**Hand-over note: drive shaft for a mini loader**

I visited a maker of mini loaders. They need a drive shaft from the gearbox to an axle that is out of line with it and moves as the machine steers and rocks. They want 10,000 a year.

**What it must do**
- Carry 850 Nm for a few seconds when a wheel sticks, without lasting damage.
- Run at up to 1,200 rpm with each end bent up to 18 degrees in any direction.
- When the gearbox and axle flanges are parallel, turn the axle evenly, within 1 percent of speed.
- Change length under full torque, pushing on the gearbox and axle with no more than 7.5 kN.

**What it must fit**
- The machine's flange faces are 845 to 875 mm apart, measured with the shaft laid straight.
- Both machine flanges are the 1310 size: four 3/8 in bolts on a 79.38 mm circle, in a rectangle of 60.4 x 51.6 mm, and a centring recess of 60.32 mm, 2 mm deep. The bolts are the customer's and are tightened with a 9/16 in ring spanner.
- Hoses that move with the shaft leave a clear circle of 75 mm about its axis over its middle 500 mm.
- One fitter holds it up under the machine: 9.5 kg at most.

**Conditions and service**
- Mud, stones, water and dust, from -20 to +70 °C.
- It is greased every 50 hours with a hand gun whose coupler is 15 mm across.
- Dealers must be able to renew worn joints in their own workshop.

**Cost**
Works cost of 80 euros or less.

**Our side**
We are a driveline maker with turning, milling, gear cutting, broaching, grinding, presses, welding, heat treatment, balancing and painting. Our suppliers cover castings, forgings, bar, tube, sheet parts, mouldings, bearings, seals and fasteners.

---

**What the loader does to the shaft**

1. **Design load.** I rate the shaft at 950 Nm for a short time and 20 degrees, about a tenth above the brief. A bent joint also bends the shaft, by up to 950 x tan 20 = 346 Nm. I allow two thirds of yield in torsion alone and three quarters with that bending added.

**Bending at both ends, turning evenly**

2. **Cross joints.** Rubber disc couplings take only a few degrees. Ball joints turn evenly at any angle, but depend on a rubber boot spinning among stones, and need ground ball tracks that the 80 euros can hardly carry. A cross joint seals at four small lips. Its fault is uneven speed: at 18 degrees the output swings between 0.95 and 1.05 of the input.

3. **Phase.** A second joint cancels the swing if both inner yokes point the same way and the flanges are parallel. A 26-tooth spline joined one tooth out is 13.8 degrees wrong and leaves 2 x 0.05 x sin 13.8 = 2.4 percent, against 1 allowed. So one male tooth is milled off and its space in the sleeve is left uncut. The halves join in one position only.

**A light middle between the hoses**

4. **Tube, 50 x 3 mm, S355.** A solid 32 mm bar carries 850 Nm at 64 percent of yield, but weighs 3.4 kg against the tube's 1.9 and takes the shaft past 9.5 kg. A 70 x 2 tube weighs about the same as mine and is less stressed, but a weld crown 1.5 mm high makes it 73 mm across, which leaves only 1 mm a side to the hoses.

5. **Welds.** Each tube end is bored to 44.5 mm for 25 mm and fits over a collar 0.04 mm larger, which centres it and backs the weld. A 60 degree V with a 2 mm root gap lets the weld fill the whole 2.75 mm wall. Shear there is 950,000 x 25 / 228,600 = 104 MPa, or 180 MPa equivalent, against 355.

**Sliding under torque**

6. **Spline diameter.** Friction of 0.11 on 25 degree flanks makes the thrust. On a 25 mm pitch circle, 850 Nm gives 2 x 850 / 0.025 x 0.11 / cos 25 = 8.3 kN: too much. Module 1.25 with 26 teeth has a 32.5 mm pitch circle and gives 6.3 kN. A rolling slide would push less, but by this sum the plain greased one stays under the limit with the joints straight, and it serves the cost aim.

7. **Yoke shaft, 42CrMo4.** Its weakest section is the 29 mm hob relief: 16 x 950,000 / (π x 29³) = 198 MPa, or 344 equivalent, against 750 yield. In C45 (430 yield) the brief's 850 Nm alone would use 72 percent.

8. **Stroke and guidance.** The stroke is 40 mm. Fully open, 53.5 mm of teeth stay engaged, 1.5 times their 35 mm diameter. A 35.95 mm ground land fills a 36 mm guide in the sleeve over the whole stroke, so the teeth don't have to hold the shaft straight alone. Pushed in, a 45 degree cone on the shank meets the ends of the female teeth 1 mm before the neck would reach the sleeve. Pulled out with nothing to stop them, the unbolted halves would part, and one could drop on the fitter who holds the shaft up from below. So an M5 screw through the sleeve's wall reaches into a slot in the land and stops them at 41 mm, 1 mm past the stroke. The slot is 6 mm wide, so the screw carries no torque, and it never comes out past the wiper's lip. Beside it a full 32.3 mm circle of steel remains, at 144 MPa in shear against 198 in the hob relief.

9. **Sleeve, C45.** The female teeth begin 15 mm behind the middle of the weld, and the bore under the weld is relieved to 37.5 mm, so weld shrinkage reaches neither fit. That relieved section carries 191 MPa equivalent, against about 305 if the heat undoes the temper. The grease nipple sits on the mouth side of the weld, where the wall carries no torque.

10. **Dirt and air.** A wiper in the mouth points its lip outward: it scrapes the land and lets spent grease out. A bellows would trap that grease and tear on stones. The 40 mm stroke moves 41 cm³, so the plug behind the spline has a 3 mm vent into the tube.

**Joints a dealer can renew**

11. **Cross and cups.** The cups are the trade's 27 mm size, 74.6 mm over the pair. From torque alone, each trunnion carries 950 / (2 x 0.0278) / cos 20 = 18.2 kN. The 24 needles, 2.5 mm thick with 9.0 mm of contact, have a static rating of 44 x (1 - 2.5/19.5) x 24 x 9.0 x 2.5 = 20.7 kN. Cross and cups are 16MnCr5, carburised for the needles to run on.

12. **Circlips.** Staked cups need fewer parts, but staking spoils the eye for a second set. I press each cup 0.03 mm tight behind a circlip, chosen between 1.1 and 1.5 mm thick to centre the cross.

13. **Greasing.** Drilled passages lead from one nipple in each cross to all four trunnions. It is an elbow, turned so that the 15 mm coupler passes between the yokes.

**Yokes**

14. **Tube yoke, C45.** It has to be welded, and 42CrMo4 cracks more readily beside a weld. C45 still needs preheating to 250 °C.

15. **Flange yoke, 42CrMo4.** It is not welded, so it can have the stronger steel. Its face is 41 mm from the joint centre, which makes the closed length 756 + 2 x 41 = 838 mm. The 22 mm bolt seats run up beside the ears to admit the ring spanner.

**Running true**

16. **No balance weights.** Straightened to 0.25 mm run-out, the shaft pulls with about 8.3 x 0.000125 x 126² = 16 N at 1,200 rpm. A run-out check is meant to replace balancing.

**Making 10,000 a year**

- Yokes and cross: drop forged, because the volume pays for dies and little metal is left to cut. This asks for 4 to 5 degrees of draft and stock on machined faces. Both eyes of a yoke are bored in one set-up.
- Yoke shaft: forged in one piece, turned, hobbed in time with its eyes, slotted opposite the master tooth, induction hardened, land ground.
- Tube: sawn, then faced, bored and bevelled.
- Sleeve: turned from hollow bar and broached, so its bore runs right through. The holes for nipple and stop screw are drilled in one line, opposite the master tooth.
- Cups: cold extruded, turned at the seal seat, carburised, ground.
- Thrust washers: injection moulded in PA6-GF30.
- Seals: compression moulded in nitrile rubber, for grease and the temperature range.
- Seal retainer: drawn from 0.6 mm sheet and zinc plated.
- Bought: needles, circlips, vented plug, nipples, stop screw, welding wire.

**Order of assembly**

1. Press the plug into the sleeve.
2. Press sleeve and tube yoke into the tube, with a jig that lines up the master tooth and the eyes.
3. Preheat, weld, cool slowly and straighten.
4. Press in the wiper with its retainer; fit the sleeve's nipple.
5. Fill the cups with washers, greased needles and seals.
6. Tilt a cross, with its nipple, into the tube yoke; press in two cups and choose the circlips. Tilt the flange yoke over and do the same.
7. Build the second joint on the yoke shaft.
8. Grease the spline, join the halves and fit the stop screw.
9. Grease the joints, check run-out, and paint with flange faces and sliding land masked.

**Check against the brief**

- 850 Nm: met by calculation in tube, welds, sleeve, needles and spline (950,000 / (16.25 x 25 x 2.5 x 53.5) = 17.5 MPa on its teeth). The highest share of yield is under the sleeve's weld, 68 percent at 950 Nm with full bending. To be tested in the yokes, above all at the tube yoke's eyes: I estimate slight local yielding at one edge of the bore at 950 Nm, so this is a short-time rating only. Lasting damage is thus not ruled out: that edge must be worked out at 850 Nm, and the 39 mm eye thickened if it yields. Nor is the cross shown: bending at the foot of its 20 mm seal lands is 18,200 x 11.8 / 782 = 275 MPa, and the notch there has still to be added.
- Bolted faces: to be tested. Each bolt needs 850 / 0.0397 / 4 / 0.15 = 36 kN of clamp, which takes high-grade bolts, fully tightened. Grade 8 with coarse thread gives about 31 kN at three quarters of proof load, so the faces may slip: the customer must name grade and torque, or the joint needs dowels.
- 18 degrees: met; on the tightest pivot the yokes touch at 25.7.
- Evenness: to be tested; it rests on the welding jig and the master tooth. With flanges that are not parallel, some swing remains.
- 1,200 rpm: to be tested. The 16 N leaves out uneven forgings and tube wall, so the unbalance must be measured before release, and weights added if it is too high.
- Thrust of 7.5 kN: not shown. The 6.3 kN becomes 6.7 at 18 degrees, where the torque peaks at 850 / cos 18, and 7.9 if friction is 0.13; a bent joint also adds side load on the slide. To be tested, as it depends on the grease; the spline may need a low-friction coating.
- 845 to 875 mm: met, 838 to 878. With both spigots it is 841.2 mm closed, so it still goes in at 845.
- 75 mm circle: met; the sleeve's nipple sweeps 68 mm.
- 9.5 kg: estimated at 8.3; to be weighed.
- Machine flanges: met, with 9.8 mm holes and a 60.32 x 1.6 mm spigot. A ring spanner fits, but the inner yoke blocks a socket on a straight extension.
- Greasing: met at the crosses, where the 15 mm coupler passes between the yokes. To be tested at the sleeve: its nipple ends only 3.5 mm inside the hoses' clear circle, so they must be moved aside for the coupler. The customer has yet to agree to that; otherwise the nipple must move some 40 mm toward the mouth, with a groove in the guide to lead its grease to the spline.
- Mud and temperature: to be tested. The land is bare steel and relies on its grease where it stands out of the sleeve. If it rusts, it needs hard chrome.
- Dealer repair: met, with a press and graded circlips.
- 80 euros: not costed; suppliers' quotes are needed first. C45 for tube yoke and sleeve, the plain spline, the bare land and the missing balancing step serve it.

The stop screw holds the halves together whenever an end is unbolted. The heavier half weighs about 5 kg, or 50 N, and the screw's tip bends only at about 1.7 kN. A drop through the full 41 mm brings 50 x 0.041 = 2 J, which could bend the tip by about 1 mm: a thicker screw must be worked out, then tested. The screw has to come out when the wiper is renewed, and until it is back the halves can part.

design.py (build123d, millimetres) builds the pieces and their assembly, and ends with product, the parts list, where each made piece names the folder of its shop programs. Its other words: bodies: what moves as one, the first standing still; joins: how the copies of a body hold; joints: a tree, each at 0 in the pose drawn; flexible: thin and springy; stops: copies that meet at the end of a range; order: each copy with the way it comes from, and how far; show: about six seconds of the product at work; stands: false if it is held, hung or bolted down; mounted: what a wall, door or bench holds; tube: a soft hose that may be pinched shut; part_of: the larger machine; in_place: wound, tied or threaded where it sits; yearly: how many are made in a year; spec: the ratings, loads, sizes and flows of such a product.

FILE: design.py
"""Telescopic cardan drive shaft for a mini loader: two flanged cross joints, a welded tube and a sliding spline."""
from math import acos, asin, atan, cos, degrees, pi, radians, sin, sqrt, tan

from build123d import *


# Shaft
CENTRES = 756  # joint to joint, pushed together
STROKE = 40
TUBE_D = 50
TUBE_WALL = 3
SEAT_D, SEAT_LENGTH, LEAD = 44.5, 25, 0.5  # bored ends of the tube
BEAD_D, BEAD_WIDTH = 53, 9
VEE, ROOT_GAP, ROOT_FACE = 60, 2, 0.5  # each weld fills a V through the whole wall, down to the collar
SWING, TIP = 4, -8
TIP_STOP, TUBE_SWING_STOP, SLIP_SWING_STOP = 25.7, 34.6, 26.9  # yoke meets yoke
TILT, TILT_AT, TILT_PATH = 25, (23, 0, 26), [(-11, 0, -18), (-60, 0, 0)]  # how a bare cross leaves a yoke
TORQUE, WORKING_ANGLE, SPLINE_FRICTION = 950, 20, 0.11  # Nm for a short time, degrees, greased steel
# It runs under 1500 rpm, so it is trued after welding and carries no balance weights

# Eyes, the same in all yokes
EYE_D, EYE_FACE, EYE_INSIDE, EYE_RIM = 39, 41, 24, 0.8
CUP_D = 27
EYE_BORE, EYE_CHAMFER = CUP_D - 0.03, 0.5  # 27 P7, tight on the cups of the standard cross
GROOVE_D, GROOVE_WIDTH = 28.4, 1.6  # takes the thickest of the graded circlips
JAW_ANGLE = 4  # the jaws open toward their tips
NOSE_FROM, NOSE_TO, NOSE_RELIEF, NOSE_R = -2, -12, 5.5, 6  # inside each eye's nose, so that the cross tilts in
DRAFT, EDGE_R = 5, 1.5

# Flange yoke, to the SAE 1310 companion flange: 3 1/8 in bolt circle, 2 3/8 in pilot, 3/8 in bolts
FACE, PLATE, WEB = 41, 9, 6
BOLT_CIRCLE, BOLT_ANGLE, BOLT_HOLE = 79.38, 40.5, 9.8
SPOT_D, SPOT_DEPTH, SPOT_R = 22, 1.2, 2
SPIGOT_D, SPIGOT_HEIGHT = 60.32, 1.6  # h7
LOBE_R, WAIST_R, BOWL_R, PLATE_R = 9.5, 45, 15, 1
RIB_TOP, JAW_R, ROOT_R, EAR_DRAFT = 38.5, 2.5, 3, 4
PANEL_WIDTH, PANEL_DEPTH, EYE_BOSS = 25, 2.5, 7
BOLT_Y, BOLT_Z = BOLT_CIRCLE / 2 * cos(radians(BOLT_ANGLE)), BOLT_CIRCLE / 2 * sin(radians(BOLT_ANGLE))
PLATE_PARTING = FACE - WEB + 1

# Inner yokes
ARM_R, ARM_WIDTH, ARM_EDGE_R, HUB_BLEND = 38.5, 37, 3, 6
# Hub: its diameter, where the arms meet it, its end. Arms: where they turn in, their width at the hub. Throat: depth, radius, flare.
TUBE_FORK = dict(hub_d=BEAD_D, hub_at=48, hub_end=56, bend_at=10, width=59, throat=33, throat_r=18, flare=15)
NECK_D, NECK_END, NECK_CHAMFER, NECK_GAP = 42, 76, 1, 1
MOUTH_AT = NECK_END + NECK_GAP
SLIP_FORK = dict(hub_d=NECK_D, hub_at=49, hub_end=NECK_END, bend_at=19, width=53, throat=30, throat_r=12, flare=7)
YOKE_WELD, SLEEVE_WELD = 55, 85  # the middle of each weld, from the joint and from the sleeve's mouth
COLLAR_D, COLLAR = SEAT_D + 0.04, SEAT_LENGTH  # centres the tube and backs the weld, which alone carries the torque

# Sliding spline, measured from the mouth of the sleeve
SLEEVE_D, SLEEVE_SHOWN, SLEEVE_CHAMFER = 47, 75, 1.2
SLEEVE_LENGTH, TAIL_D = 206, 43
MODULE, TEETH, PRESSURE_ANGLE, BACKLASH = 1.25, 26, 25, 0.08
PITCH_D = MODULE * TEETH
SPLINE_TIP, SPLINE_ROOT = PITCH_D + 2 * MODULE, PITCH_D - 2.5 * MODULE
SPLINE_MINOR, SPLINE_MAJOR = PITCH_D - 2 * MODULE, SPLINE_TIP + 0.4
RELIEF_D, RELIEF_R, RELIEF_RAMP = 29, 2, 4  # run-out for the hob
MASTER_WIDTH, MASTER_FLOOR = 4, RELIEF_D / 2 + 0.1  # one tooth is milled off and its space left uncut, so the halves only join in phase
SPLINE_START, SHANK, SPLINE_CHAMFER = 135, 195, 1.5
GUIDE_D, GUIDE_END = 36, 40  # H8; so large that the teeth pass inside the wiper's lip
LAND_D, LAND_LENGTH, LAND_R = GUIDE_D - 0.05, 94, 0.8  # fills the guide over the whole stroke
LAND_LEAD_D, LAND_LEAD = 34, 4  # opens the wiper's lip
SLEEVE_NIPPLE, NIPPLE_PROUD = 66, 1  # its taper thread locks before the hexagon seats
CHAMBER_D, CHAMBER_RAMP = GUIDE_D + 1.5, 5  # clears the land where the weld shrinks the sleeve; the teeth begin behind it
STOP_CONE = LAND_LENGTH + LAND_LEAD + LAND_LEAD_D / 2  # pushed together, the shank and the sleeve's teeth meet on this 45 degree cone
PURGE_WIDTH, PURGE_DEPTH = 4, 0.6  # a groove along the guide: spent grease leaves by it and lifts the wiper's lip
STOP_SCREW, STOP_TRAVEL = 49, STROKE + 1  # its tip stands in a slot of the land, so that the unbolted halves can't part
STOP_SEAT, STOP_SPOT = 22.9, 12  # the flat under its head, from the axis
STOP_SLOT, STOP_FLOOR, STOP_PLAY = 6, 14.3, 1  # the slot stays behind the wiper's lip; pushed together, the cone stops the shaft first
MOUTH_D, MOUTH_DEPTH, MOUTH_LEAD = 43, 7.5, 0.25
RETAINER_DEPTH, RETAINER_HOLE = 5, 39  # pressed in, and prised out to renew the wiper
SHEET, SHEET_R, SHEET_PRESS = 0.6, 1.2, 0.1
TUBE_START = YOKE_WELD + ROOT_GAP / 2
TUBE_LENGTH = CENTRES - MOUTH_AT - SLEEVE_WELD - ROOT_GAP / 2 - TUBE_START

# Cross and bearings
SPAN = 74.6  # over the cups
CUP_CHAMFER = 0.5
CUP_BORE, CUP_LENGTH, CUP_FLOOR, CUP_R = 22, 14.5, 3, 0.6
CUP_STEP_D, CUP_STEP, BARB, BARB_GROOVE = 25, 2, 0.3, 1.1  # the seal's seat
NEEDLE_D, NEEDLE_LENGTH, NEEDLES = 2.5, 9.8, 24
PLAY, PRELOAD = 0.06, 0.02  # across the needles; on each thrust washer, set by the choice of circlip
WASHER_D, WASHER, WASHER_HOLE = CUP_BORE - 0.3, 1.2, 6
TRUNNION_D = CUP_BORE - 2 * NEEDLE_D - PLAY
TRUNNION_END = SPAN / 2 - CUP_FLOOR - WASHER + PRELOAD
SHOULDER_D, SHOULDER, SHOULDER_R = 20, 22.5, 0.8
CROSS_ARM_D, CROSS_ARM, TRUNNION_CHAMFER = 22, 16, 0.8
HUB_D, HUB_THICKNESS, HUB_R, CROTCH_R = 28, 24, 4, 2
PASSAGE_D, POCKET_D, POCKET_DEPTH, SLOT, SLOT_DEPTH = 5, 7, 6, 2, 0.8  # grease ways
NIPPLE_SEAT, NIPPLE_SPOT, NIPPLE_SPOT_R, NIPPLE_CORE = 11, 13, 1, 13.5

# Seals, drawn free: each presses by what it overlaps
SQUEEZE, LIP, LIP_EDGE, HEEL_GAP = 0.3, 1.1, 0.5, 0.3
SEAL_D, SEAL_SKIRT, SEAL_WEB, SEAL_HEIGHT, SEAL_R = 26, 1.9, 1.4, 3, 0.8
WIPER_HEIGHT, WIPER_HEEL, WIPER_LIP, WIPER_TIP = RETAINER_DEPTH - SHEET + SQUEEZE, 1.5, 2.8, 0.6

# Bought parts
CLIP, CLIP_WIDTH, CLIP_END, CLIP_GAP, LUG_D, LUG_HOLE = 1.3, 2.9, 1.7, 44, 4.2, 2  # the middle one of the graded circlips
GROOVE_AT = SPAN / 2 + CLIP - GROOVE_WIDTH  # the circlip bears on the groove's outer wall
PLUG_D, PLUG_DEPTH, PLUG_SHEET, PLUG_PRESS = 36, 8, 1, 0.25  # DIN 443
VENT_D = 3  # in the plug: the slide breathes into the tube, and the tube is open while it is welded
NIPPLE_THREAD, NIPPLE_SHANK, NIPPLE_HEX, NIPPLE_HEX_HEIGHT = 6, 5.5, 7, 3  # DIN 71412 A M6
NIPPLE_HEIGHT, NIPPLE_HEAD, NIPPLE_NECK, NIPPLE_BORE = 9.5, 6.5, 4.4, 2
ELBOW_HEX, ELBOW_HEIGHT, ELBOW_AXIS, ELBOW_REACH = 9, 12.5, 8.5, 14  # DIN 71412 C M6
ELBOW_LANE = 33  # from the nearest trunnion: here a 15 mm grease coupler passes between the yokes
SCREW_THREAD, SCREW_LENGTH, SCREW_HEX, SCREW_HEAD = 5, 8, 8, 3.5  # DIN 933 M5 x 8

SLOPE, LEAN, BEVEL = tan(radians(DRAFT)), tan(radians(EAR_DRAFT)), tan(radians(VEE / 2))
UP = (Align.CENTER, Align.CENTER, Align.MIN)
DOWN = (Align.CENTER, Align.CENTER, Align.MAX)
EYES = (Rot(0, 0, 0), Rot(180, 0, 0))
TRUNNIONS = [Rot(90 * k, 0, 0) for k in range(4)]

# The two sides of a weld's groove and the collar under it, from the middle of the weld toward the tube
TUBE_BEVEL = [(ROOT_GAP / 2, SEAT_D / 2 + ROOT_FACE), (ROOT_GAP / 2 + ((TUBE_D - SEAT_D) / 2 - ROOT_FACE) * BEVEL, TUBE_D / 2)]
HUB_BEVEL = [(-ROOT_GAP / 2, COLLAR_D / 2), (-ROOT_GAP / 2 - (TUBE_D - COLLAR_D) / 2 * BEVEL, TUBE_D / 2)]
WELD_COLLAR = [(COLLAR, TAIL_D / 2), (COLLAR - 4 * LEAD, COLLAR_D / 2), *HUB_BEVEL]

# Turned outlines, each from its free end inward
TUBE_END = [(x - ROOT_GAP / 2, r) for x, r in TUBE_BEVEL]
TUBE_SEAT = [(0, SEAT_D / 2), (SEAT_LENGTH, SEAT_D / 2), (SEAT_LENGTH + 1, TUBE_D / 2 - TUBE_WALL)]
YOKE_COLLAR = [(YOKE_WELD + x, r) for x, r in (*WELD_COLLAR, (-BEAD_WIDTH / 2, TUBE_D / 2), (-BEAD_WIDTH / 2 - 3, TUBE_D / 2 + 3))]
SLEEVE_TAIL = [(SLEEVE_LENGTH, TAIL_D / 2 - LEAD), (SLEEVE_LENGTH - LEAD, TAIL_D / 2), *[(SLEEVE_WELD + x, r) for x, r in WELD_COLLAR]]
SLEEVE_NOSE = [(0, SLEEVE_D / 2 - SLEEVE_CHAMFER), (SLEEVE_CHAMFER, SLEEVE_D / 2), (SLEEVE_SHOWN, SLEEVE_D / 2),
               (SLEEVE_SHOWN, TUBE_D / 2 - LEAD), (SLEEVE_SHOWN + LEAD, TUBE_D / 2)]
MOUTH_BORE = [(0, MOUTH_D / 2 + MOUTH_LEAD), (2 * LEAD, MOUTH_D / 2), (MOUTH_DEPTH, MOUTH_D / 2), (MOUTH_DEPTH, GUIDE_D / 2)]
CHAMBER = [(GUIDE_END, GUIDE_D / 2), (GUIDE_END + CHAMBER_RAMP, CHAMBER_D / 2), *[(STOP_CONE - d / 2, d / 2) for d in (CHAMBER_D, SPLINE_MINOR)]]
PLUG_BORE = [(SLEEVE_LENGTH, PLUG_D / 2 + MOUTH_LEAD), (SLEEVE_LENGTH - 2 * LEAD, PLUG_D / 2), *[(SLEEVE_LENGTH - PLUG_DEPTH, d / 2) for d in (PLUG_D, SPLINE_MINOR)]]
SPLINE_BLANK = [(SHANK, SPLINE_TIP / 2 - SPLINE_CHAMFER), (SHANK - SPLINE_CHAMFER, SPLINE_TIP / 2)]
RELIEF = [(SPLINE_START + RELIEF_RAMP, SPLINE_TIP / 2), (SPLINE_START, RELIEF_D / 2), *[(STOP_CONE - d / 2, d / 2) for d in (RELIEF_D, LAND_LEAD_D)],
          (LAND_LENGTH, LAND_D / 2)]
TRUNNION = [(TRUNNION_D / 2 - TRUNNION_CHAMFER, TRUNNION_END), (TRUNNION_D / 2, TRUNNION_END - TRUNNION_CHAMFER), (TRUNNION_D / 2, SHOULDER),
            (SHOULDER_D / 2 - LEAD, SHOULDER), (SHOULDER_D / 2, SHOULDER - LEAD), (SHOULDER_D / 2, CROSS_ARM), (CROSS_ARM_D / 2, CROSS_ARM)]


def turned(profile, axis=Axis.Z, rounds=()):
    """A solid of revolution through (r, z) about Z or (x, r) about X; rounds: (point, radius)."""
    with BuildPart() as part:
        with BuildSketch(Plane.XZ) as section:
            Polygon(*profile, align=None)
            for point, radius in rounds:
                fillet(section.vertices().sort_by_distance(point)[0], radius)
        revolve(axis=axis)
    return part.part


def eye_bores():
    """What is cut from both eyes of a yoke: the seat of the cup and the groove of its circlip."""
    r, groove = EYE_BORE / 2, GROOVE_AT
    bore = turned([(0, 0), (r, 0), (r, groove), (GROOVE_D / 2, groove), (GROOVE_D / 2, groove + GROOVE_WIDTH), (r, groove + GROOVE_WIDTH),
                   (r, EYE_FACE - EYE_CHAMFER), (r + EYE_CHAMFER, EYE_FACE), (0, EYE_FACE)])
    return [eye * bore for eye in EYES]


def jaws(floor, radius, inside=EYE_INSIDE):
    """The room between the arms of a yoke, seen from the side."""
    opening = tan(radians(JAW_ANGLE))
    jaw = [(x, inside - x * opening + relief) for x, relief in ((-EYE_D, NOSE_RELIEF), (NOSE_TO, NOSE_RELIEF), (NOSE_FROM, 0), (floor, 0))]
    with BuildSketch() as section:
        Polygon(*[(x, -z) for x, z in jaw], *jaw[::-1], align=None)
        fillet(section.vertices().filter_by_position(Axis.X, NOSE_TO - 1, NOSE_FROM + 1), NOSE_R)
        fillet(section.vertices().group_by(Axis.X)[-1], radius)
    return section.sketch


def flange_body(face=FACE):
    """The flange yoke as forged, down to face."""
    with BuildPart() as bowl:
        with BuildSketch(Plane.XZ):
            add(jaws(FACE - WEB, BOWL_R))
        extrude(amount=BOLT_CIRCLE, both=True)
    with BuildPart() as plate:
        with BuildSketch(Plane.YZ.offset(PLATE_PARTING)) as outline:
            waist = BOLT_Y + sqrt((WAIST_R + LOBE_R) ** 2 - BOLT_Z ** 2)
            Rectangle(2 * waist, 2 * (BOLT_Z + LOBE_R))
            with GridLocations(2 * waist, 0, 2, 1):
                Circle(WAIST_R, mode=Mode.SUBTRACT)
            fillet(outline.vertices(), LOBE_R)
        for end in (FACE - PLATE, face):
            extrude(outline.sketch, amount=end - PLATE_PARTING, taper=DRAFT)
        fillet(plate.faces().sort_by(Axis.X)[0].edges(), PLATE_R)
        add(bowl.part, mode=Mode.SUBTRACT)
    with BuildPart() as part:
        with BuildSketch() as ear:
            with BuildLine():
                nose = CenterArc((0, 0), EYE_D / 2, 90 + EAR_DRAFT, 180 - 2 * EAR_DRAFT)
                top = FACE - PLATE + 0.3
                root = EYE_D / 2 / cos(radians(EAR_DRAFT)) + top * LEAN
                foot = [(top, root), (top, root + ROOT_R + 1), (face, root + ROOT_R)]
                Polyline(nose @ 0, *foot, *[(x, -y) for x, y in reversed(foot)], nose @ 1)
            make_face()
            fillet([ear.vertices().sort_by_distance((top, y))[0] for y in (root, -root)], ROOT_R)
        extrude(amount=EYE_FACE, both=True)
        for side in (1, -1):
            split(bisect_by=Plane((0, 0, side * RIB_TOP), z_dir=(LEAN, 0, side)), keep=Keep.BOTTOM)
        add(bowl.part, mode=Mode.SUBTRACT)
        fillet(part.edges(Select.NEW).group_by(Axis.X)[0], JAW_R)
        add(plate.part)
        for side in (1, -1):  # sunk panel between the ribs of each ear
            for x in (0, face + 1):
                with BuildSketch(Plane.YZ.offset(x)):
                    with Locations((0, side * (RIB_TOP + PANEL_DEPTH - x * LEAN))):
                        RectangleRounded(PANEL_WIDTH + 2 * x * LEAN, 4 * PANEL_DEPTH, 1.6 * PANEL_DEPTH)
            loft(mode=Mode.SUBTRACT)
        with Locations(*(eye * Pos(0, 0, EYE_FACE) for eye in EYES)):
            Cylinder(EYE_D / 2, EYE_BOSS, align=DOWN)
        chamfer(part.edges().filter_by(lambda e: abs(e.center().Z) > EYE_FACE - 0.1), EYE_RIM)
    return part.part


def make_flange_yoke():
    with BuildPart() as part:
        add(flange_body())
        with BuildSketch(Plane.YZ.offset(FACE)):
            Circle(SPIGOT_D / 2)
        extrude(amount=SPIGOT_HEIGHT)
        chamfer(part.faces().sort_by(Axis.X)[-1].edges(), EYE_CHAMFER)
        with Locations(Plane.YZ.offset(FACE - PLATE + SPOT_DEPTH)), GridLocations(2 * BOLT_Y, 2 * BOLT_Z, 2, 2):
            Cylinder(BOLT_HOLE / 2, PLATE, align=UP, mode=Mode.SUBTRACT)
            rim = (SPOT_D / 2, 0)
            add(turned([(0, 0), (0, -FACE), (rim[0], -FACE), rim], rounds=[(rim, SPOT_R)]), mode=Mode.SUBTRACT)
        add(eye_bores(), mode=Mode.SUBTRACT)
    return part.part


def fork(hub_d, hub_at, hub_end, bend_at, width, throat, throat_r, flare):
    """An inner yoke as forged, from its eyes to the end of its hub; the parting is the plane y = 0."""
    def gap(inside, radius):
        with BuildPart() as room:
            for side in (1, -1):
                for y in (0, ARM_R):
                    with BuildSketch(Plane.XZ.offset(side * y)):
                        add(jaws(throat + y * tan(radians(flare)), radius, inside + y * SLOPE))
                loft()
        return room.part

    with BuildPart() as eyes:
        Cylinder(EYE_D / 2, 2 * EYE_FACE)
        chamfer(eyes.edges().filter_by(GeomType.CIRCLE), EYE_RIM)
        add(gap(EYE_INSIDE, EDGE_R), mode=Mode.SUBTRACT)
        fillet(eyes.edges(Select.NEW).filter_by(lambda e: abs(e.center().Y) > 1), EDGE_R)
    with BuildPart() as part:
        with BuildSketch() as section:
            with BuildLine():
                Polyline((hub_at, hub_d / 2), (hub_end, hub_d / 2), (hub_end, 0), (0, 0), (0, ARM_R), (bend_at, ARM_R))
                TangentArc((bend_at, ARM_R), (hub_at, hub_d / 2), tangent=(1, 0))
            make_face()
            fillet(section.vertices().sort_by_distance((hub_at, hub_d / 2))[0], HUB_BLEND)
        revolve(axis=Axis.X)
        with BuildSketch():
            Polygon((0, -ARM_WIDTH / 2), (hub_end, -width / 2), (hub_end, width / 2), (0, ARM_WIDTH / 2), align=None)
        extrude(amount=EYE_FACE, both=True, mode=Mode.INTERSECT)
        cheeks = part.faces().filter_by(GeomType.PLANE).filter_by(lambda f: abs(f.normal_at().Y) > 0.9)
        fillet(cheeks.edges().filter_by(lambda e: e.center().X > 1), ARM_EDGE_R)
        add(gap(EYE_INSIDE + 0.5, throat_r), mode=Mode.SUBTRACT)
        fillet(part.edges(Select.NEW).filter_by(lambda e: abs(e.center().Y) > ARM_WIDTH / 3 and e.center().X > 1), EDGE_R)
        add(eyes.part)
    return part.part


def make_weld_bead():
    """The filler metal of one weld as it is laid: it fills the groove and stands over it as a crown."""
    with BuildPart() as part:
        with BuildSketch():
            with BuildLine():
                toes = [(side * BEAD_WIDTH / 2, TUBE_D / 2) for side in (-1, 1)]
                Polyline(toes[0], *HUB_BEVEL[::-1], (ROOT_GAP / 2, COLLAR_D / 2), *TUBE_BEVEL, toes[1])
                ThreePointArc(toes[0], (0, BEAD_D / 2), toes[1])
            make_face()
        revolve(axis=Axis.X)
    return part.part


def make_tube_yoke():
    (end, _), (_, outside) = YOKE_COLLAR[0], YOKE_COLLAR[-1]
    with BuildPart() as part:
        add(fork(**TUBE_FORK))
        with BuildSketch(Plane.YZ.offset(YOKE_WELD)):
            Circle(TUBE_D / 2)
        extrude(amount=COLLAR)
        add(turned([*YOKE_COLLAR, (end, outside)], Axis.X), mode=Mode.SUBTRACT)
        add(eye_bores(), mode=Mode.SUBTRACT)
    return part.part


def make_tube():
    end = TUBE_SEAT[::-1] + TUBE_END
    return turned(end + [(TUBE_LENGTH - x, r) for x, r in reversed(end)], Axis.X)


def spline_flanks(root_d, tip_d, thickness, first=0):
    """Root, middle and tip of each involute flank, in order round the spline; thickness is the tooth's on the pitch circle. Tooth 0 is the master."""
    base_d = PITCH_D * cos(radians(PRESSURE_ANGLE))
    involute = lambda d: tan(acos(base_d / d)) - acos(base_d / d)
    half = lambda d: thickness / PITCH_D + involute(PITCH_D) - involute(max(d, base_d))
    rise = (root_d, (root_d + tip_d) / 2, tip_d)
    polar = lambda d, angle: (d / 2 * cos(angle), d / 2 * sin(angle))
    return [[polar(d, 2 * pi * k / TEETH + side * half(d)) for d in rise[::-side]] for k in range(first, TEETH) for side in (-1, 1)]


def spline(flanks):
    with BuildSketch() as section:
        with BuildLine():
            for flank, following in zip(flanks, flanks[1:] + flanks[:1]):
                ThreePointArc(*flank)
                RadiusArc(flank[-1], following[0], -Vector(flank[-1]).length)
        make_face()
    return section.sketch

def make_yoke_shaft():
    with BuildPart() as shank:
        root = [(-NECK_GAP, LAND_D / 2), (-NECK_GAP, LAND_D / 2 + 2 * LAND_R), (-NECK_GAP - 1, 0)]
        add(turned([(SHANK, 0), *SPLINE_BLANK, *RELIEF, *root], Axis.X, [(RELIEF[1], RELIEF_R), (RELIEF[2], RELIEF_R), (root[0], LAND_R)]))
        with BuildSketch(Plane.YZ.offset(SPLINE_START - RELIEF_R)):
            Circle(NECK_D / 2)
            add(spline(spline_flanks(SPLINE_ROOT, SPLINE_TIP + 0.2, MODULE * pi / 2 - BACKLASH)), mode=Mode.SUBTRACT)
            with Locations((MASTER_FLOOR, 0)):
                Rectangle(MASTER_WIDTH, MASTER_WIDTH, align=(Align.MIN, Align.CENTER))
        extrude(amount=SHANK, mode=Mode.SUBTRACT)
        start, end = STOP_SCREW - SCREW_THREAD / 2 - STOP_PLAY, STOP_SCREW + STOP_TRAVEL + SCREW_THREAD / 2
        with BuildSketch(Plane.XZ.offset(STOP_FLOOR)):
            with Locations(((start + end) / 2, 0)):
                SlotOverall(end - start, STOP_SLOT)
        extrude(amount=LAND_D / 2, mode=Mode.SUBTRACT)
    with BuildPart() as part:
        add(fork(**SLIP_FORK))
        chamfer(part.faces().sort_by(Axis.X)[-1].edges(), NECK_CHAMFER)
        with Locations((MOUTH_AT, 0, 0)):
            add(shank.part)
        add(eye_bores(), mode=Mode.SUBTRACT)
    return part.part

def make_spline_sleeve():
    with BuildPart() as part:
        add(turned([*SLEEVE_NOSE, *SLEEVE_TAIL[::-1], *PLUG_BORE, *CHAMBER[::-1], *MOUTH_BORE[::-1]], Axis.X))
        with BuildSketch(Plane.YZ):
            add(spline(spline_flanks(SPLINE_MINOR - 0.2, SPLINE_MAJOR, MODULE * pi / 2, first=1)))
        extrude(amount=SLEEVE_LENGTH, mode=Mode.SUBTRACT)
        with BuildSketch(Plane.YZ):
            Rectangle(GUIDE_D / 2 + PURGE_DEPTH, PURGE_WIDTH, align=(Align.MIN, Align.CENTER))
        extrude(amount=GUIDE_END + CHAMBER_RAMP, mode=Mode.SUBTRACT)
        with Locations(Pos(SLEEVE_NIPPLE, 0, 0) * Rot(90, 0, 0)):
            Cylinder(NIPPLE_THREAD / 2, SLEEVE_D, align=UP, mode=Mode.SUBTRACT)
        with Locations(Pos(STOP_SCREW, 0, 0) * Rot(90, 0, 0)):
            Cylinder(SCREW_THREAD / 2, SLEEVE_D, align=UP, mode=Mode.SUBTRACT)
            with Locations((0, 0, STOP_SEAT)):
                Cylinder(STOP_SPOT / 2, SLEEVE_D, align=UP, mode=Mode.SUBTRACT)
    return part.part


def drawn_cup(d, depth, sheet, hole=0):
    """A shallow sheet cup, floor down."""
    r = d / 2
    return turned([(hole / 2, 0), (r, 0), (r, depth), (r - sheet, depth), (r - sheet, sheet), (hole / 2, sheet)],
                  rounds=[((r, 0), SHEET_R + sheet), ((r - sheet, sheet), SHEET_R)])


def make_seal_retainer():
    return drawn_cup(MOUTH_D + SHEET_PRESS, RETAINER_DEPTH, SHEET, RETAINER_HOLE)


def make_core_plug():
    return drawn_cup(PLUG_D + PLUG_PRESS, PLUG_DEPTH, PLUG_SHEET, VENT_D)


def make_slide_seal():
    """A wiper on the retainer's floor, z = 0. Its lip points out through that floor: it scrapes dirt off the land, and lets spent grease out."""
    r, heel, lip = MOUTH_D / 2 - SHEET + SQUEEZE, GUIDE_D / 2 + PURGE_DEPTH, LAND_D / 2 - SQUEEZE
    return turned([(heel, WIPER_HEIGHT), (heel, WIPER_HEEL), (lip, LIP_EDGE - WIPER_LIP), (lip, -WIPER_LIP), (lip + WIPER_TIP, -WIPER_LIP),
                   (LAND_D / 2 + LIP, 0), (r, 0), (r, WIPER_HEIGHT)], rounds=[((r, 0), SHEET_R + SQUEEZE)])


def cross_body():
    """The middle of the cross as forged, out to its seal lands."""
    r, half = HUB_D / 2, HUB_THICKNESS / 2
    rims = [(x, r - half * SLOPE) for x in (half, -half)]
    with BuildPart() as part:
        add(turned([(-half, 0), (half, 0), rims[0], (0, r), rims[1]], Axis.X, [(rim, HUB_R) for rim in rims]))
        with Locations(*TRUNNIONS):
            Cylinder(CROSS_ARM_D / 2, CROSS_ARM, align=UP)
        fillet(part.edges().filter_by(lambda e: e.geom_type in (GeomType.BSPLINE, GeomType.ELLIPSE)), CROTCH_R)
    return part.part


def make_cross():
    trunnion = turned([(0, TRUNNION_END), *TRUNNION, (CROSS_ARM_D / 2, CROSS_ARM - 1), (0, CROSS_ARM - 1)],
                      rounds=[(corner, SHOULDER_R) for corner in (TRUNNION[2], TRUNNION[5])])
    with BuildPart() as part:
        add(cross_body())
        with Locations(*TRUNNIONS):
            add(trunnion)
            Cylinder(PASSAGE_D / 2, TRUNNION_END, align=UP, mode=Mode.SUBTRACT)
            with Locations((0, 0, TRUNNION_END)):
                Cylinder(POCKET_D / 2, POCKET_DEPTH, align=DOWN, mode=Mode.SUBTRACT)
                Box(SLOT, SHOULDER_D, SLOT_DEPTH, align=DOWN, mode=Mode.SUBTRACT)
        with Locations(Plane.YZ.offset(-NIPPLE_SEAT)):
            rim = (NIPPLE_SPOT / 2, 0)
            add(turned([(0, 0), (0, -HUB_THICKNESS), (rim[0], -HUB_THICKNESS), rim], rounds=[(rim, NIPPLE_SPOT_R)]), mode=Mode.SUBTRACT)
            Cylinder(NIPPLE_THREAD / 2, NIPPLE_SEAT, align=UP, mode=Mode.SUBTRACT)
            Cylinder(PASSAGE_D / 2, NIPPLE_CORE, align=UP, mode=Mode.SUBTRACT)
    return part.part


def make_bearing_cup():
    r, step = CUP_D / 2, CUP_LENGTH - CUP_STEP
    seat = [(CUP_STEP_D / 2 - depth, step + z) for depth, z in ((0, 0), (BARB, 0), (BARB, BARB_GROOVE), (0, BARB_GROOVE), (0, CUP_STEP))]
    return turned([(0, 0), (r - CUP_CHAMFER, 0), (r, CUP_CHAMFER), (r, step - CUP_CHAMFER), *seat,
                   (CUP_BORE / 2, CUP_LENGTH), (CUP_BORE / 2, CUP_FLOOR), (0, CUP_FLOOR)], rounds=[((CUP_BORE / 2, CUP_FLOOR), CUP_R)])


def make_thrust_washer():
    with BuildPart() as part:
        with BuildSketch():
            Circle(WASHER_D / 2)
            Circle(WASHER_HOLE / 2, mode=Mode.SUBTRACT)
        extrude(amount=WASHER)
        fillet(part.faces().sort_by(Axis.Z)[0].outer_wire().edges(), CUP_R)
    return part.part


def make_cup_seal():
    """Its skirt snaps into the groove of the cup, whose mouth lies on z = 0; its web keeps the needles in."""
    r, grip, catch = SEAL_D / 2, CUP_STEP_D / 2 - SQUEEZE, BARB_GROOVE - CUP_STEP
    lip, heel = SHOULDER_D / 2 - SQUEEZE, SHOULDER_D / 2 + HEEL_GAP
    barb = [(grip, catch), (grip - BARB, catch), (grip - BARB, catch - BARB), (grip, -SEAL_SKIRT)]
    return turned([(heel, 0), (grip, 0), *barb, (r, -SEAL_SKIRT), (r, SEAL_WEB), (heel + LIP, SEAL_WEB),
                   (lip + LIP, SEAL_HEIGHT), (lip, SEAL_HEIGHT), (lip, SEAL_HEIGHT - LIP_EDGE)], rounds=[((r, SEAL_WEB), SEAL_R)])


def make_needle():
    with BuildPart() as part:
        Cylinder(NEEDLE_D / 2, NEEDLE_LENGTH, align=UP)
    return part.part


def make_circlip():
    r = GROOVE_D / 2
    with BuildPart() as part:
        with BuildSketch():
            Circle(r)
            with Locations(((CLIP_END - CLIP_WIDTH) / 2, 0)):
                Circle(r - (CLIP_WIDTH + CLIP_END) / 2, mode=Mode.SUBTRACT)
            gap = r * tan(radians(CLIP_GAP / 2))
            Polygon((0, 0), (-r, gap), (-r, -gap), align=None, mode=Mode.SUBTRACT)
            lugs = CLIP_GAP + 8
            with PolarLocations((CUP_D - LUG_D) / 2 + 0.2, 2, 180 - lugs / 2, 2 * lugs):
                Circle(LUG_D / 2)
                Circle(LUG_HOLE / 2, mode=Mode.SUBTRACT)
        extrude(amount=CLIP)
    return part.part


def nipple(across_flats, height, head, reach):
    """The face under the hexagon is z = 0; the head stands out from the plane head."""
    with BuildPart() as part:
        Cylinder(NIPPLE_THREAD / 2, NIPPLE_SHANK, align=DOWN)
        with BuildSketch():
            RegularPolygon(across_flats / 2, 6, major_radius=False)
        extrude(amount=height)
        with Locations(head):
            Cylinder(NIPPLE_NECK / 2, reach, align=UP)
            with Locations((0, 0, reach - sqrt(NIPPLE_HEAD ** 2 - NIPPLE_NECK ** 2) / 2 + 0.3)):
                Sphere(NIPPLE_HEAD / 2)
        split(bisect_by=head.offset(reach), keep=Keep.BOTTOM)
        with Locations(head, Plane.YX.offset(-head.origin.Z - NIPPLE_BORE / 2)):
            Cylinder(NIPPLE_BORE / 2, 2 * reach, align=UP, mode=Mode.SUBTRACT)
    return part.part


def make_straight_nipple():
    return nipple(NIPPLE_HEX, NIPPLE_HEX_HEIGHT, Plane.XY, NIPPLE_HEIGHT)


def make_elbow_nipple():
    return nipple(ELBOW_HEX, ELBOW_HEIGHT, Plane((0, 0, ELBOW_AXIS), z_dir=(0, -1, 0)), ELBOW_REACH)


def make_stop_screw():
    """The face under its head is z = 0."""
    with BuildPart() as part:
        Cylinder(SCREW_THREAD / 2, SCREW_LENGTH, align=DOWN)
        with BuildSketch():
            RegularPolygon(SCREW_HEX / 2, 6, major_radius=False)
        extrude(amount=SCREW_HEAD)
    return part.part


# Places. Every yoke has its eyes on Z and its hub or flange toward +X.
fixed_end, sliding_end = Pos(0, 0, EYE_FACE), Pos(CENTRES, 0, EYE_FACE)
crosses = [fixed_end, sliding_end * Rot(0, 0, SWING)]
yokes = {
    "Flange yoke-1": fixed_end * Rot(90, 0, 180),
    "Tube yoke-1": fixed_end,
    "Yoke shaft-1": sliding_end * Rot(0, 0, 180),
    "Flange yoke-2": crosses[1] * Rot(0, TIP, 0) * Rot(90, 0, 0),
}
seats = [yoke * eye * Pos(0, 0, -SPAN / 2) for yoke in yokes.values() for eye in EYES]
mouth = yokes["Yoke shaft-1"] * Pos(MOUTH_AT, 0, 0)
retainer = mouth * Pos(MOUTH_DEPTH - RETAINER_DEPTH, 0, 0)
welds = [fixed_end * Pos(YOKE_WELD, 0, 0), mouth * Pos(SLEEVE_WELD, 0, 0)]

if __name__ == "__main__":
    flange_yoke, cross, cup, washer, seal = make_flange_yoke(), make_cross(), make_bearing_cup(), make_thrust_washer(), make_cup_seal()
    needle, circlip, elbow, bead = make_needle(), make_circlip(), make_elbow_nipple(), make_weld_bead()
    needle_ring = PolarLocations((CUP_BORE - NEEDLE_D - PLAY / 2) / 2, NEEDLES).locations
    along_x = Rot(0, 90, 0)
    assembly = Compound(children=[
        fixed_end * Pos(TUBE_START, 0, 0) * make_tube(),  # Tube-1
        yokes["Tube yoke-1"] * make_tube_yoke(),  # Tube yoke-1
        yokes["Yoke shaft-1"] * make_yoke_shaft(),  # Yoke shaft-1
        yokes["Flange yoke-1"] * flange_yoke,  # Flange yoke-1
        yokes["Flange yoke-2"] * flange_yoke,  # Flange yoke-2
        mouth * make_spline_sleeve(),  # Spline sleeve-1
        *[place * bead for place in welds],  # Weld bead
        retainer * along_x * make_seal_retainer(),  # Seal retainer-1
        retainer * Pos(SHEET, 0, 0) * along_x * make_slide_seal(),  # Slide seal-1
        mouth * Pos(SLEEVE_LENGTH - PLUG_DEPTH, 0, 0) * along_x * make_core_plug(),  # Core plug-1
        *[place * cross for place in crosses],  # Cross
        *[seat * cup for seat in seats],  # Bearing cup
        *[seat * Pos(0, 0, CUP_FLOOR) * washer for seat in seats],  # Thrust washer
        *[seat * Pos(0, 0, CUP_FLOOR + WASHER) * spot * needle for seat in seats for spot in needle_ring],  # Needle
        *[seat * Pos(0, 0, CUP_LENGTH) * seal for seat in seats],  # Cup seal
        *[seat * Pos(0, 0, -CLIP) * circlip for seat in seats],  # Circlip
        *[place * Pos(-NIPPLE_SEAT, 0, 0) * Rot(turn, -90, 0) * elbow for place, turn in zip(crosses, (90 + ELBOW_LANE, 180 - ELBOW_LANE))],  # Elbow nipple
        mouth * Pos(SLEEVE_NIPPLE, -SLEEVE_D / 2 - NIPPLE_PROUD, 0) * Rot(90, 0, 0) * make_straight_nipple(),  # Straight nipple-1
        mouth * Pos(STOP_SCREW, -STOP_SEAT, 0) * Rot(90, 0, 0) * make_stop_screw(),  # Stop screw-1
    ])


def way(place, *direction):
    return list((place * Pos(*direction)).position - place.position)


def point(place, *position):
    return list((place * Pos(*position)).position)


def cups_of(yoke):
    first = 2 * list(yokes).index(yoke) + 1
    return first, first + 1


def needles_of(k):
    return [f"Needle-{(k - 1) * NEEDLES + n + 1}" for n in range(NEEDLES)]


def with_bearings(yoke):
    return [yoke] + [copy for k in cups_of(yoke) for copy in (f"Bearing cup-{k}", f"Thrust washer-{k}", f"Cup seal-{k}", f"Circlip-{k}", *needles_of(k))]


def fit_bearings(yoke):
    """Each cup is filled and pressed into its eye; the two circlips are gauged to centre the cross and give it a drag of 0.3 to 1.5 Nm."""
    steps = []
    for k in cups_of(yoke):
        inward, outward = way(seats[k - 1], 0, 0, 1), way(seats[k - 1], 0, 0, -1)
        filling = [{"put": copies, "from": inward, "travel": 20} for copies in ([f"Thrust washer-{k}"], needles_of(k)[::2], needles_of(k)[1::2], [f"Cup seal-{k}"])]
        steps += [{"group": f"bearing {k}", "steps": [{"put": [f"Bearing cup-{k}"]}, *filling]},
                  {"put": [f"@bearing {k}"], "from": outward, "travel": 30}, {"put": [f"Circlip-{k}"], "from": outward, "travel": 10}]
    return steps


def build_joint(n, inner):
    """The cross tilts into the inner yoke; the flange yoke then tilts over its free trunnions."""
    flange = f"Flange yoke-{n}"
    turn = lambda yoke, angle: {"at": point(yokes[yoke], *TILT_AT), "axis": way(yokes[yoke], 0, 1, 0), "angle": angle}
    return [{"group": f"cross {n}", "steps": [{"put": [f"Cross-{n}"]}, {"put": [f"Elbow nipple-{n}"], "from": way(crosses[n - 1], -1, 0, 0), "travel": 15}]},
            {"put": [f"@cross {n}"], "turn": turn(inner, TILT), "path": [way(yokes[inner], *move) for move in TILT_PATH]},
            *fit_bearings(inner),
            {"put": [flange], "turn": turn(flange, -TILT), "path": [way(yokes[flange] * Rot(0, -TILT, 0), *-Vector(move)) for move in TILT_PATH]},
            *fit_bearings(flange)]


def running(turn, bend, slide):
    """The joints, seen from the tube, as the shaft turns between two parallel flanges."""
    tip = degrees(asin(sin(radians(bend)) * cos(radians(turn))))
    swing = degrees(atan(tan(radians(bend)) * sin(radians(turn))))
    return {"input swing": swing, "input tip": tip, "slide": slide, "output swing": swing - SWING, "output tip": tip - TIP}


def pivot(name, on, moves, yoke, n, axis, stop, lies=0):
    """One axis of cross n; the preloaded thrust washers keep an unbolted flange from dropping."""
    return {"name": name, "type": "hinge", "on": on, "moves": moves, "at": list(crosses[n - 1].position), "axis": way(crosses[n - 1], *axis),
            "range": [-stop - lies, stop - lies], "holds_by": [f"Thrust washer-{cups_of(yoke)[0]}", f"Cross-{n}"]}


PAINT = "#5c606e paint"  # sprayed once, over the finished shaft; here each piece lists its own coat
# The nipples' thread is tapered, so that it seals and locks at any angle; it is drawn parallel
NIPPLE = {"material": "steel", "finish": PAINT, "threads": [{"male": True, "d": NIPPLE_THREAD, "pitch": 1, "from": [0, 0, 0], "to": [0, 0, -NIPPLE_SHANK]}]}
pivots = [pivot("input swing", "tube", "input cross", "Tube yoke-1", 1, (0, 0, 1), TUBE_SWING_STOP),
          pivot("input tip", "input cross", "input flange", "Flange yoke-1", 1, (0, 1, 0), TIP_STOP),
          pivot("output swing", "yoke shaft", "output cross", "Yoke shaft-1", 2, (0, 0, 1), SLIP_SWING_STOP, SWING),
          pivot("output tip", "output cross", "output flange", "Flange yoke-2", 2, (0, 1, 0), TIP_STOP, TIP)]
# Grease runs from each cross's nipple to its four slots, and on through the needles until it lifts the lips.
greasing = [(point(place, -PASSAGE_D / 2, 0, 0), point(place * arm, 0, TRUNNION_D / 2 - 1, TRUNNION_END - SLOT_DEPTH / 2)) for place in crosses for arm in TRUNNIONS]
# From the sleeve's nipple it runs through the spline to the plug, and along the guide's groove to the wiper, where the surplus shows.
greasing += [(point(mouth, SLEEVE_NIPPLE, -SLEEVE_D / 2, 0), point(mouth, *end)) for end in ((SHANK + 1, 0, 0), (MOUTH_DEPTH - 1, (GUIDE_D + PURGE_DEPTH) / 2, 0))]
meeting = {"input": ["Flange yoke-1", "Tube yoke-1"], "output": ["Flange yoke-2", "Yoke shaft-1"]}
product = {
    "name": "Telescopic cardan drive shaft",
    "yearly": 10000,
    "part_of": "mini loader",
    "stands": False,
    "mounted": ["Flange yoke-1", "Flange yoke-2"],
    "pieces": {  # forgings and hollow bar come quenched and tempered: 42CrMo4 at 30 to 34 HRC, C45 at 22 to 26
        "Tube": {"folder": "tube", "material": "structural steel S355", "finish": PAINT},
        "Tube yoke": {"folder": "tube_yoke", "material": "steel C45", "finish": PAINT},
        "Yoke shaft": {"folder": "yoke_shaft", "material": "alloy steel 42CrMo4", "finish": PAINT},
        "Flange yoke": {"folder": "flange_yoke", "material": "alloy steel 42CrMo4", "finish": PAINT},
        "Spline sleeve": {"folder": "spline_sleeve", "material": "steel C45", "finish": PAINT},
        "Seal retainer": {"folder": "seal_retainer", "material": "steel DC01", "finish": "zinc steel"},
        "Slide seal": {"folder": "slide_seal", "material": "rubber NBR", "finish": "black rubber"},
        "Cross": {"folder": "cross", "material": "case-hardening steel 16MnCr5", "finish": PAINT},
        "Bearing cup": {"folder": "bearing_cup", "material": "case-hardening steel 16MnCr5", "finish": PAINT, "inside": "steel"},
        "Thrust washer": {"folder": "thrust_washer", "material": "PA6-GF30", "finish": "black plastic"},
        "Cup seal": {"folder": "cup_seal", "material": "rubber NBR", "finish": "black rubber"},
        "Needle": {"bought": f"needle roller DIN 5402-3 {NEEDLE_D} x {NEEDLE_LENGTH}", "material": "bearing steel 100Cr6", "finish": "steel"},
        "Circlip": {"bought": "graded circlip for 27 mm cross bearings, 1.1 to 1.5 thick in steps of 0.02", "material": "spring steel", "finish": PAINT, "flexible": True},
        "Core plug": {"bought": f"vented slip-spline cup plug {PLUG_D}, to the sizes of DIN 443, with a {VENT_D} mm hole", "material": "steel DC01", "finish": "zinc steel"},
        # The welds' filler metal, melted into each groove; how far it fuses into the walls is not drawn
        "Weld bead": {"bought": "MAG welding wire ISO 14341-A G 42 3Si1", "material": "structural steel S355", "finish": PAINT},
        "Elbow nipple": {"bought": "grease nipple DIN 71412 C M6", **NIPPLE},
        "Straight nipple": {"bought": "grease nipple DIN 71412 A M6", **NIPPLE},
        "Stop screw": {"bought": f"hexagon screw DIN 933 M{SCREW_THREAD} x {SCREW_LENGTH}, 8.8, with locking patch", "material": "steel", "finish": PAINT,
                       "threads": [{"male": True, "d": SCREW_THREAD, "pitch": 0.8, "from": [0, 0, 0], "to": [0, 0, -SCREW_LENGTH]}]},
    },

    "bodies": {
        "tube": with_bearings("Tube yoke-1") + ["Tube-1", "Spline sleeve-1", "Weld bead-1", "Weld bead-2", "Seal retainer-1", "Slide seal-1", "Core plug-1", "Straight nipple-1", "Stop screw-1"],
        "input cross": ["Cross-1", "Elbow nipple-1"],
        "input flange": with_bearings("Flange yoke-1"),
        "yoke shaft": with_bearings("Yoke shaft-1"),
        "output cross": ["Cross-2", "Elbow nipple-2"],
        "output flange": with_bearings("Flange yoke-2"),
    },
    "joins": [
        # MAG, all round, through the whole wall; preheated to 250 C and cooled slowly under cover
        ["Tube yoke-1", "Tube-1", "weld"], ["Spline sleeve-1", "Tube-1", "weld"],
        ["Spline sleeve-1", "Seal retainer-1", "press"], ["Spline sleeve-1", "Core plug-1", "press"],
        *[join for yoke in yokes for k in cups_of(yoke) for join in (
            [f"Bearing cup-{k}", yoke, "press"], [f"Cup seal-{k}", f"Bearing cup-{k}", "snap"], [f"Circlip-{k}", yoke, "snap"])],
    ],
    "joints": [
        *pivots[:2],
        # It works over STROKE; just past it the stop screw holds the unbolted halves together.
        {"name": "slide", "type": "slide", "on": "tube", "moves": "yoke shaft", "at": list(mouth.position), "axis": [1, 0, 0], "range": [0, STOP_TRAVEL]},
        *pivots[2:],
    ],
    "stops": [{"joint": "slide", "at": 0, "between": ["Yoke shaft-1", "Spline sleeve-1"]},
              {"joint": "slide", "at": STOP_TRAVEL, "between": ["Yoke shaft-1", "Stop screw-1"]},
              *[{"joint": p["name"], "at": end, "between": meeting[p["name"].split()[0]]} for p in pivots for end in p["range"]]],
    "order": [
        {"put": ["Tube-1"]},
        {"group": "sleeve", "steps": [{"put": ["Spline sleeve-1"]}, {"put": ["Core plug-1"], "from": [-1, 0, 0], "travel": 15}]},
        # The press stops at the root gaps; its jig lines up the sleeve's master tooth with a bar through the yoke's eyes.
        {"put": ["@sleeve"], "from": [1, 0, 0], "travel": 130},
        {"put": ["Tube yoke-1"], "from": [-1, 0, 0], "travel": 40},
        # Welded while it turns; once cold it is straightened to 0.1 of run-out at its ends and 0.25 along the tube, which is no step here
        {"put": ["Weld bead-1", "Weld bead-2"], "in_place": "poured"},
        {"group": "wiper", "steps": [{"put": ["Seal retainer-1"]}, {"put": ["Slide seal-1"], "from": [-1, 0, 0], "travel": 15}]},
        {"put": ["@wiper"], "from": [1, 0, 0], "travel": 15},
        {"put": ["Straight nipple-1"], "from": [0, 1, 0], "travel": 15},
        *build_joint(1, "Tube yoke-1"),
        {"group": "sliding end", "steps": [{"put": ["Yoke shaft-1"]}, *build_joint(2, "Yoke shaft-1")]},
        {"put": ["@sliding end"], "from": [1, 0, 0], "travel": SHANK + 10},
        {"put": ["Stop screw-1"], "from": [0, 1, 0], "travel": 15},
    ],
    "show": [
        {"move": running(0, WORKING_ANGLE, STROKE), "seconds": 1.2},
        *[{"move": running(turn, WORKING_ANGLE, STROKE * (1 + cos(radians(turn / 2))) / 2), "seconds": 0.16, "steady": True} for turn in range(30, 721, 30)],
        {"move": running(720, 0, 0), "seconds": 1},
    ],
    # The rating is TORQUE about the shaft, which no joint turns about; the load here is the thrust that slides the spline under it
    "spec": {"loads": [{"joint": "slide", "newtons": round(2000 * TORQUE * SPLINE_FRICTION / PITCH_D)}],
             "flows": [{"of": "grease", "in": start, "out": end} for start, end in greasing],
             "mates": [[f"Flange yoke-{n}", f"PCD {BOLT_CIRCLE}"] for n in (1, 2)]},
}
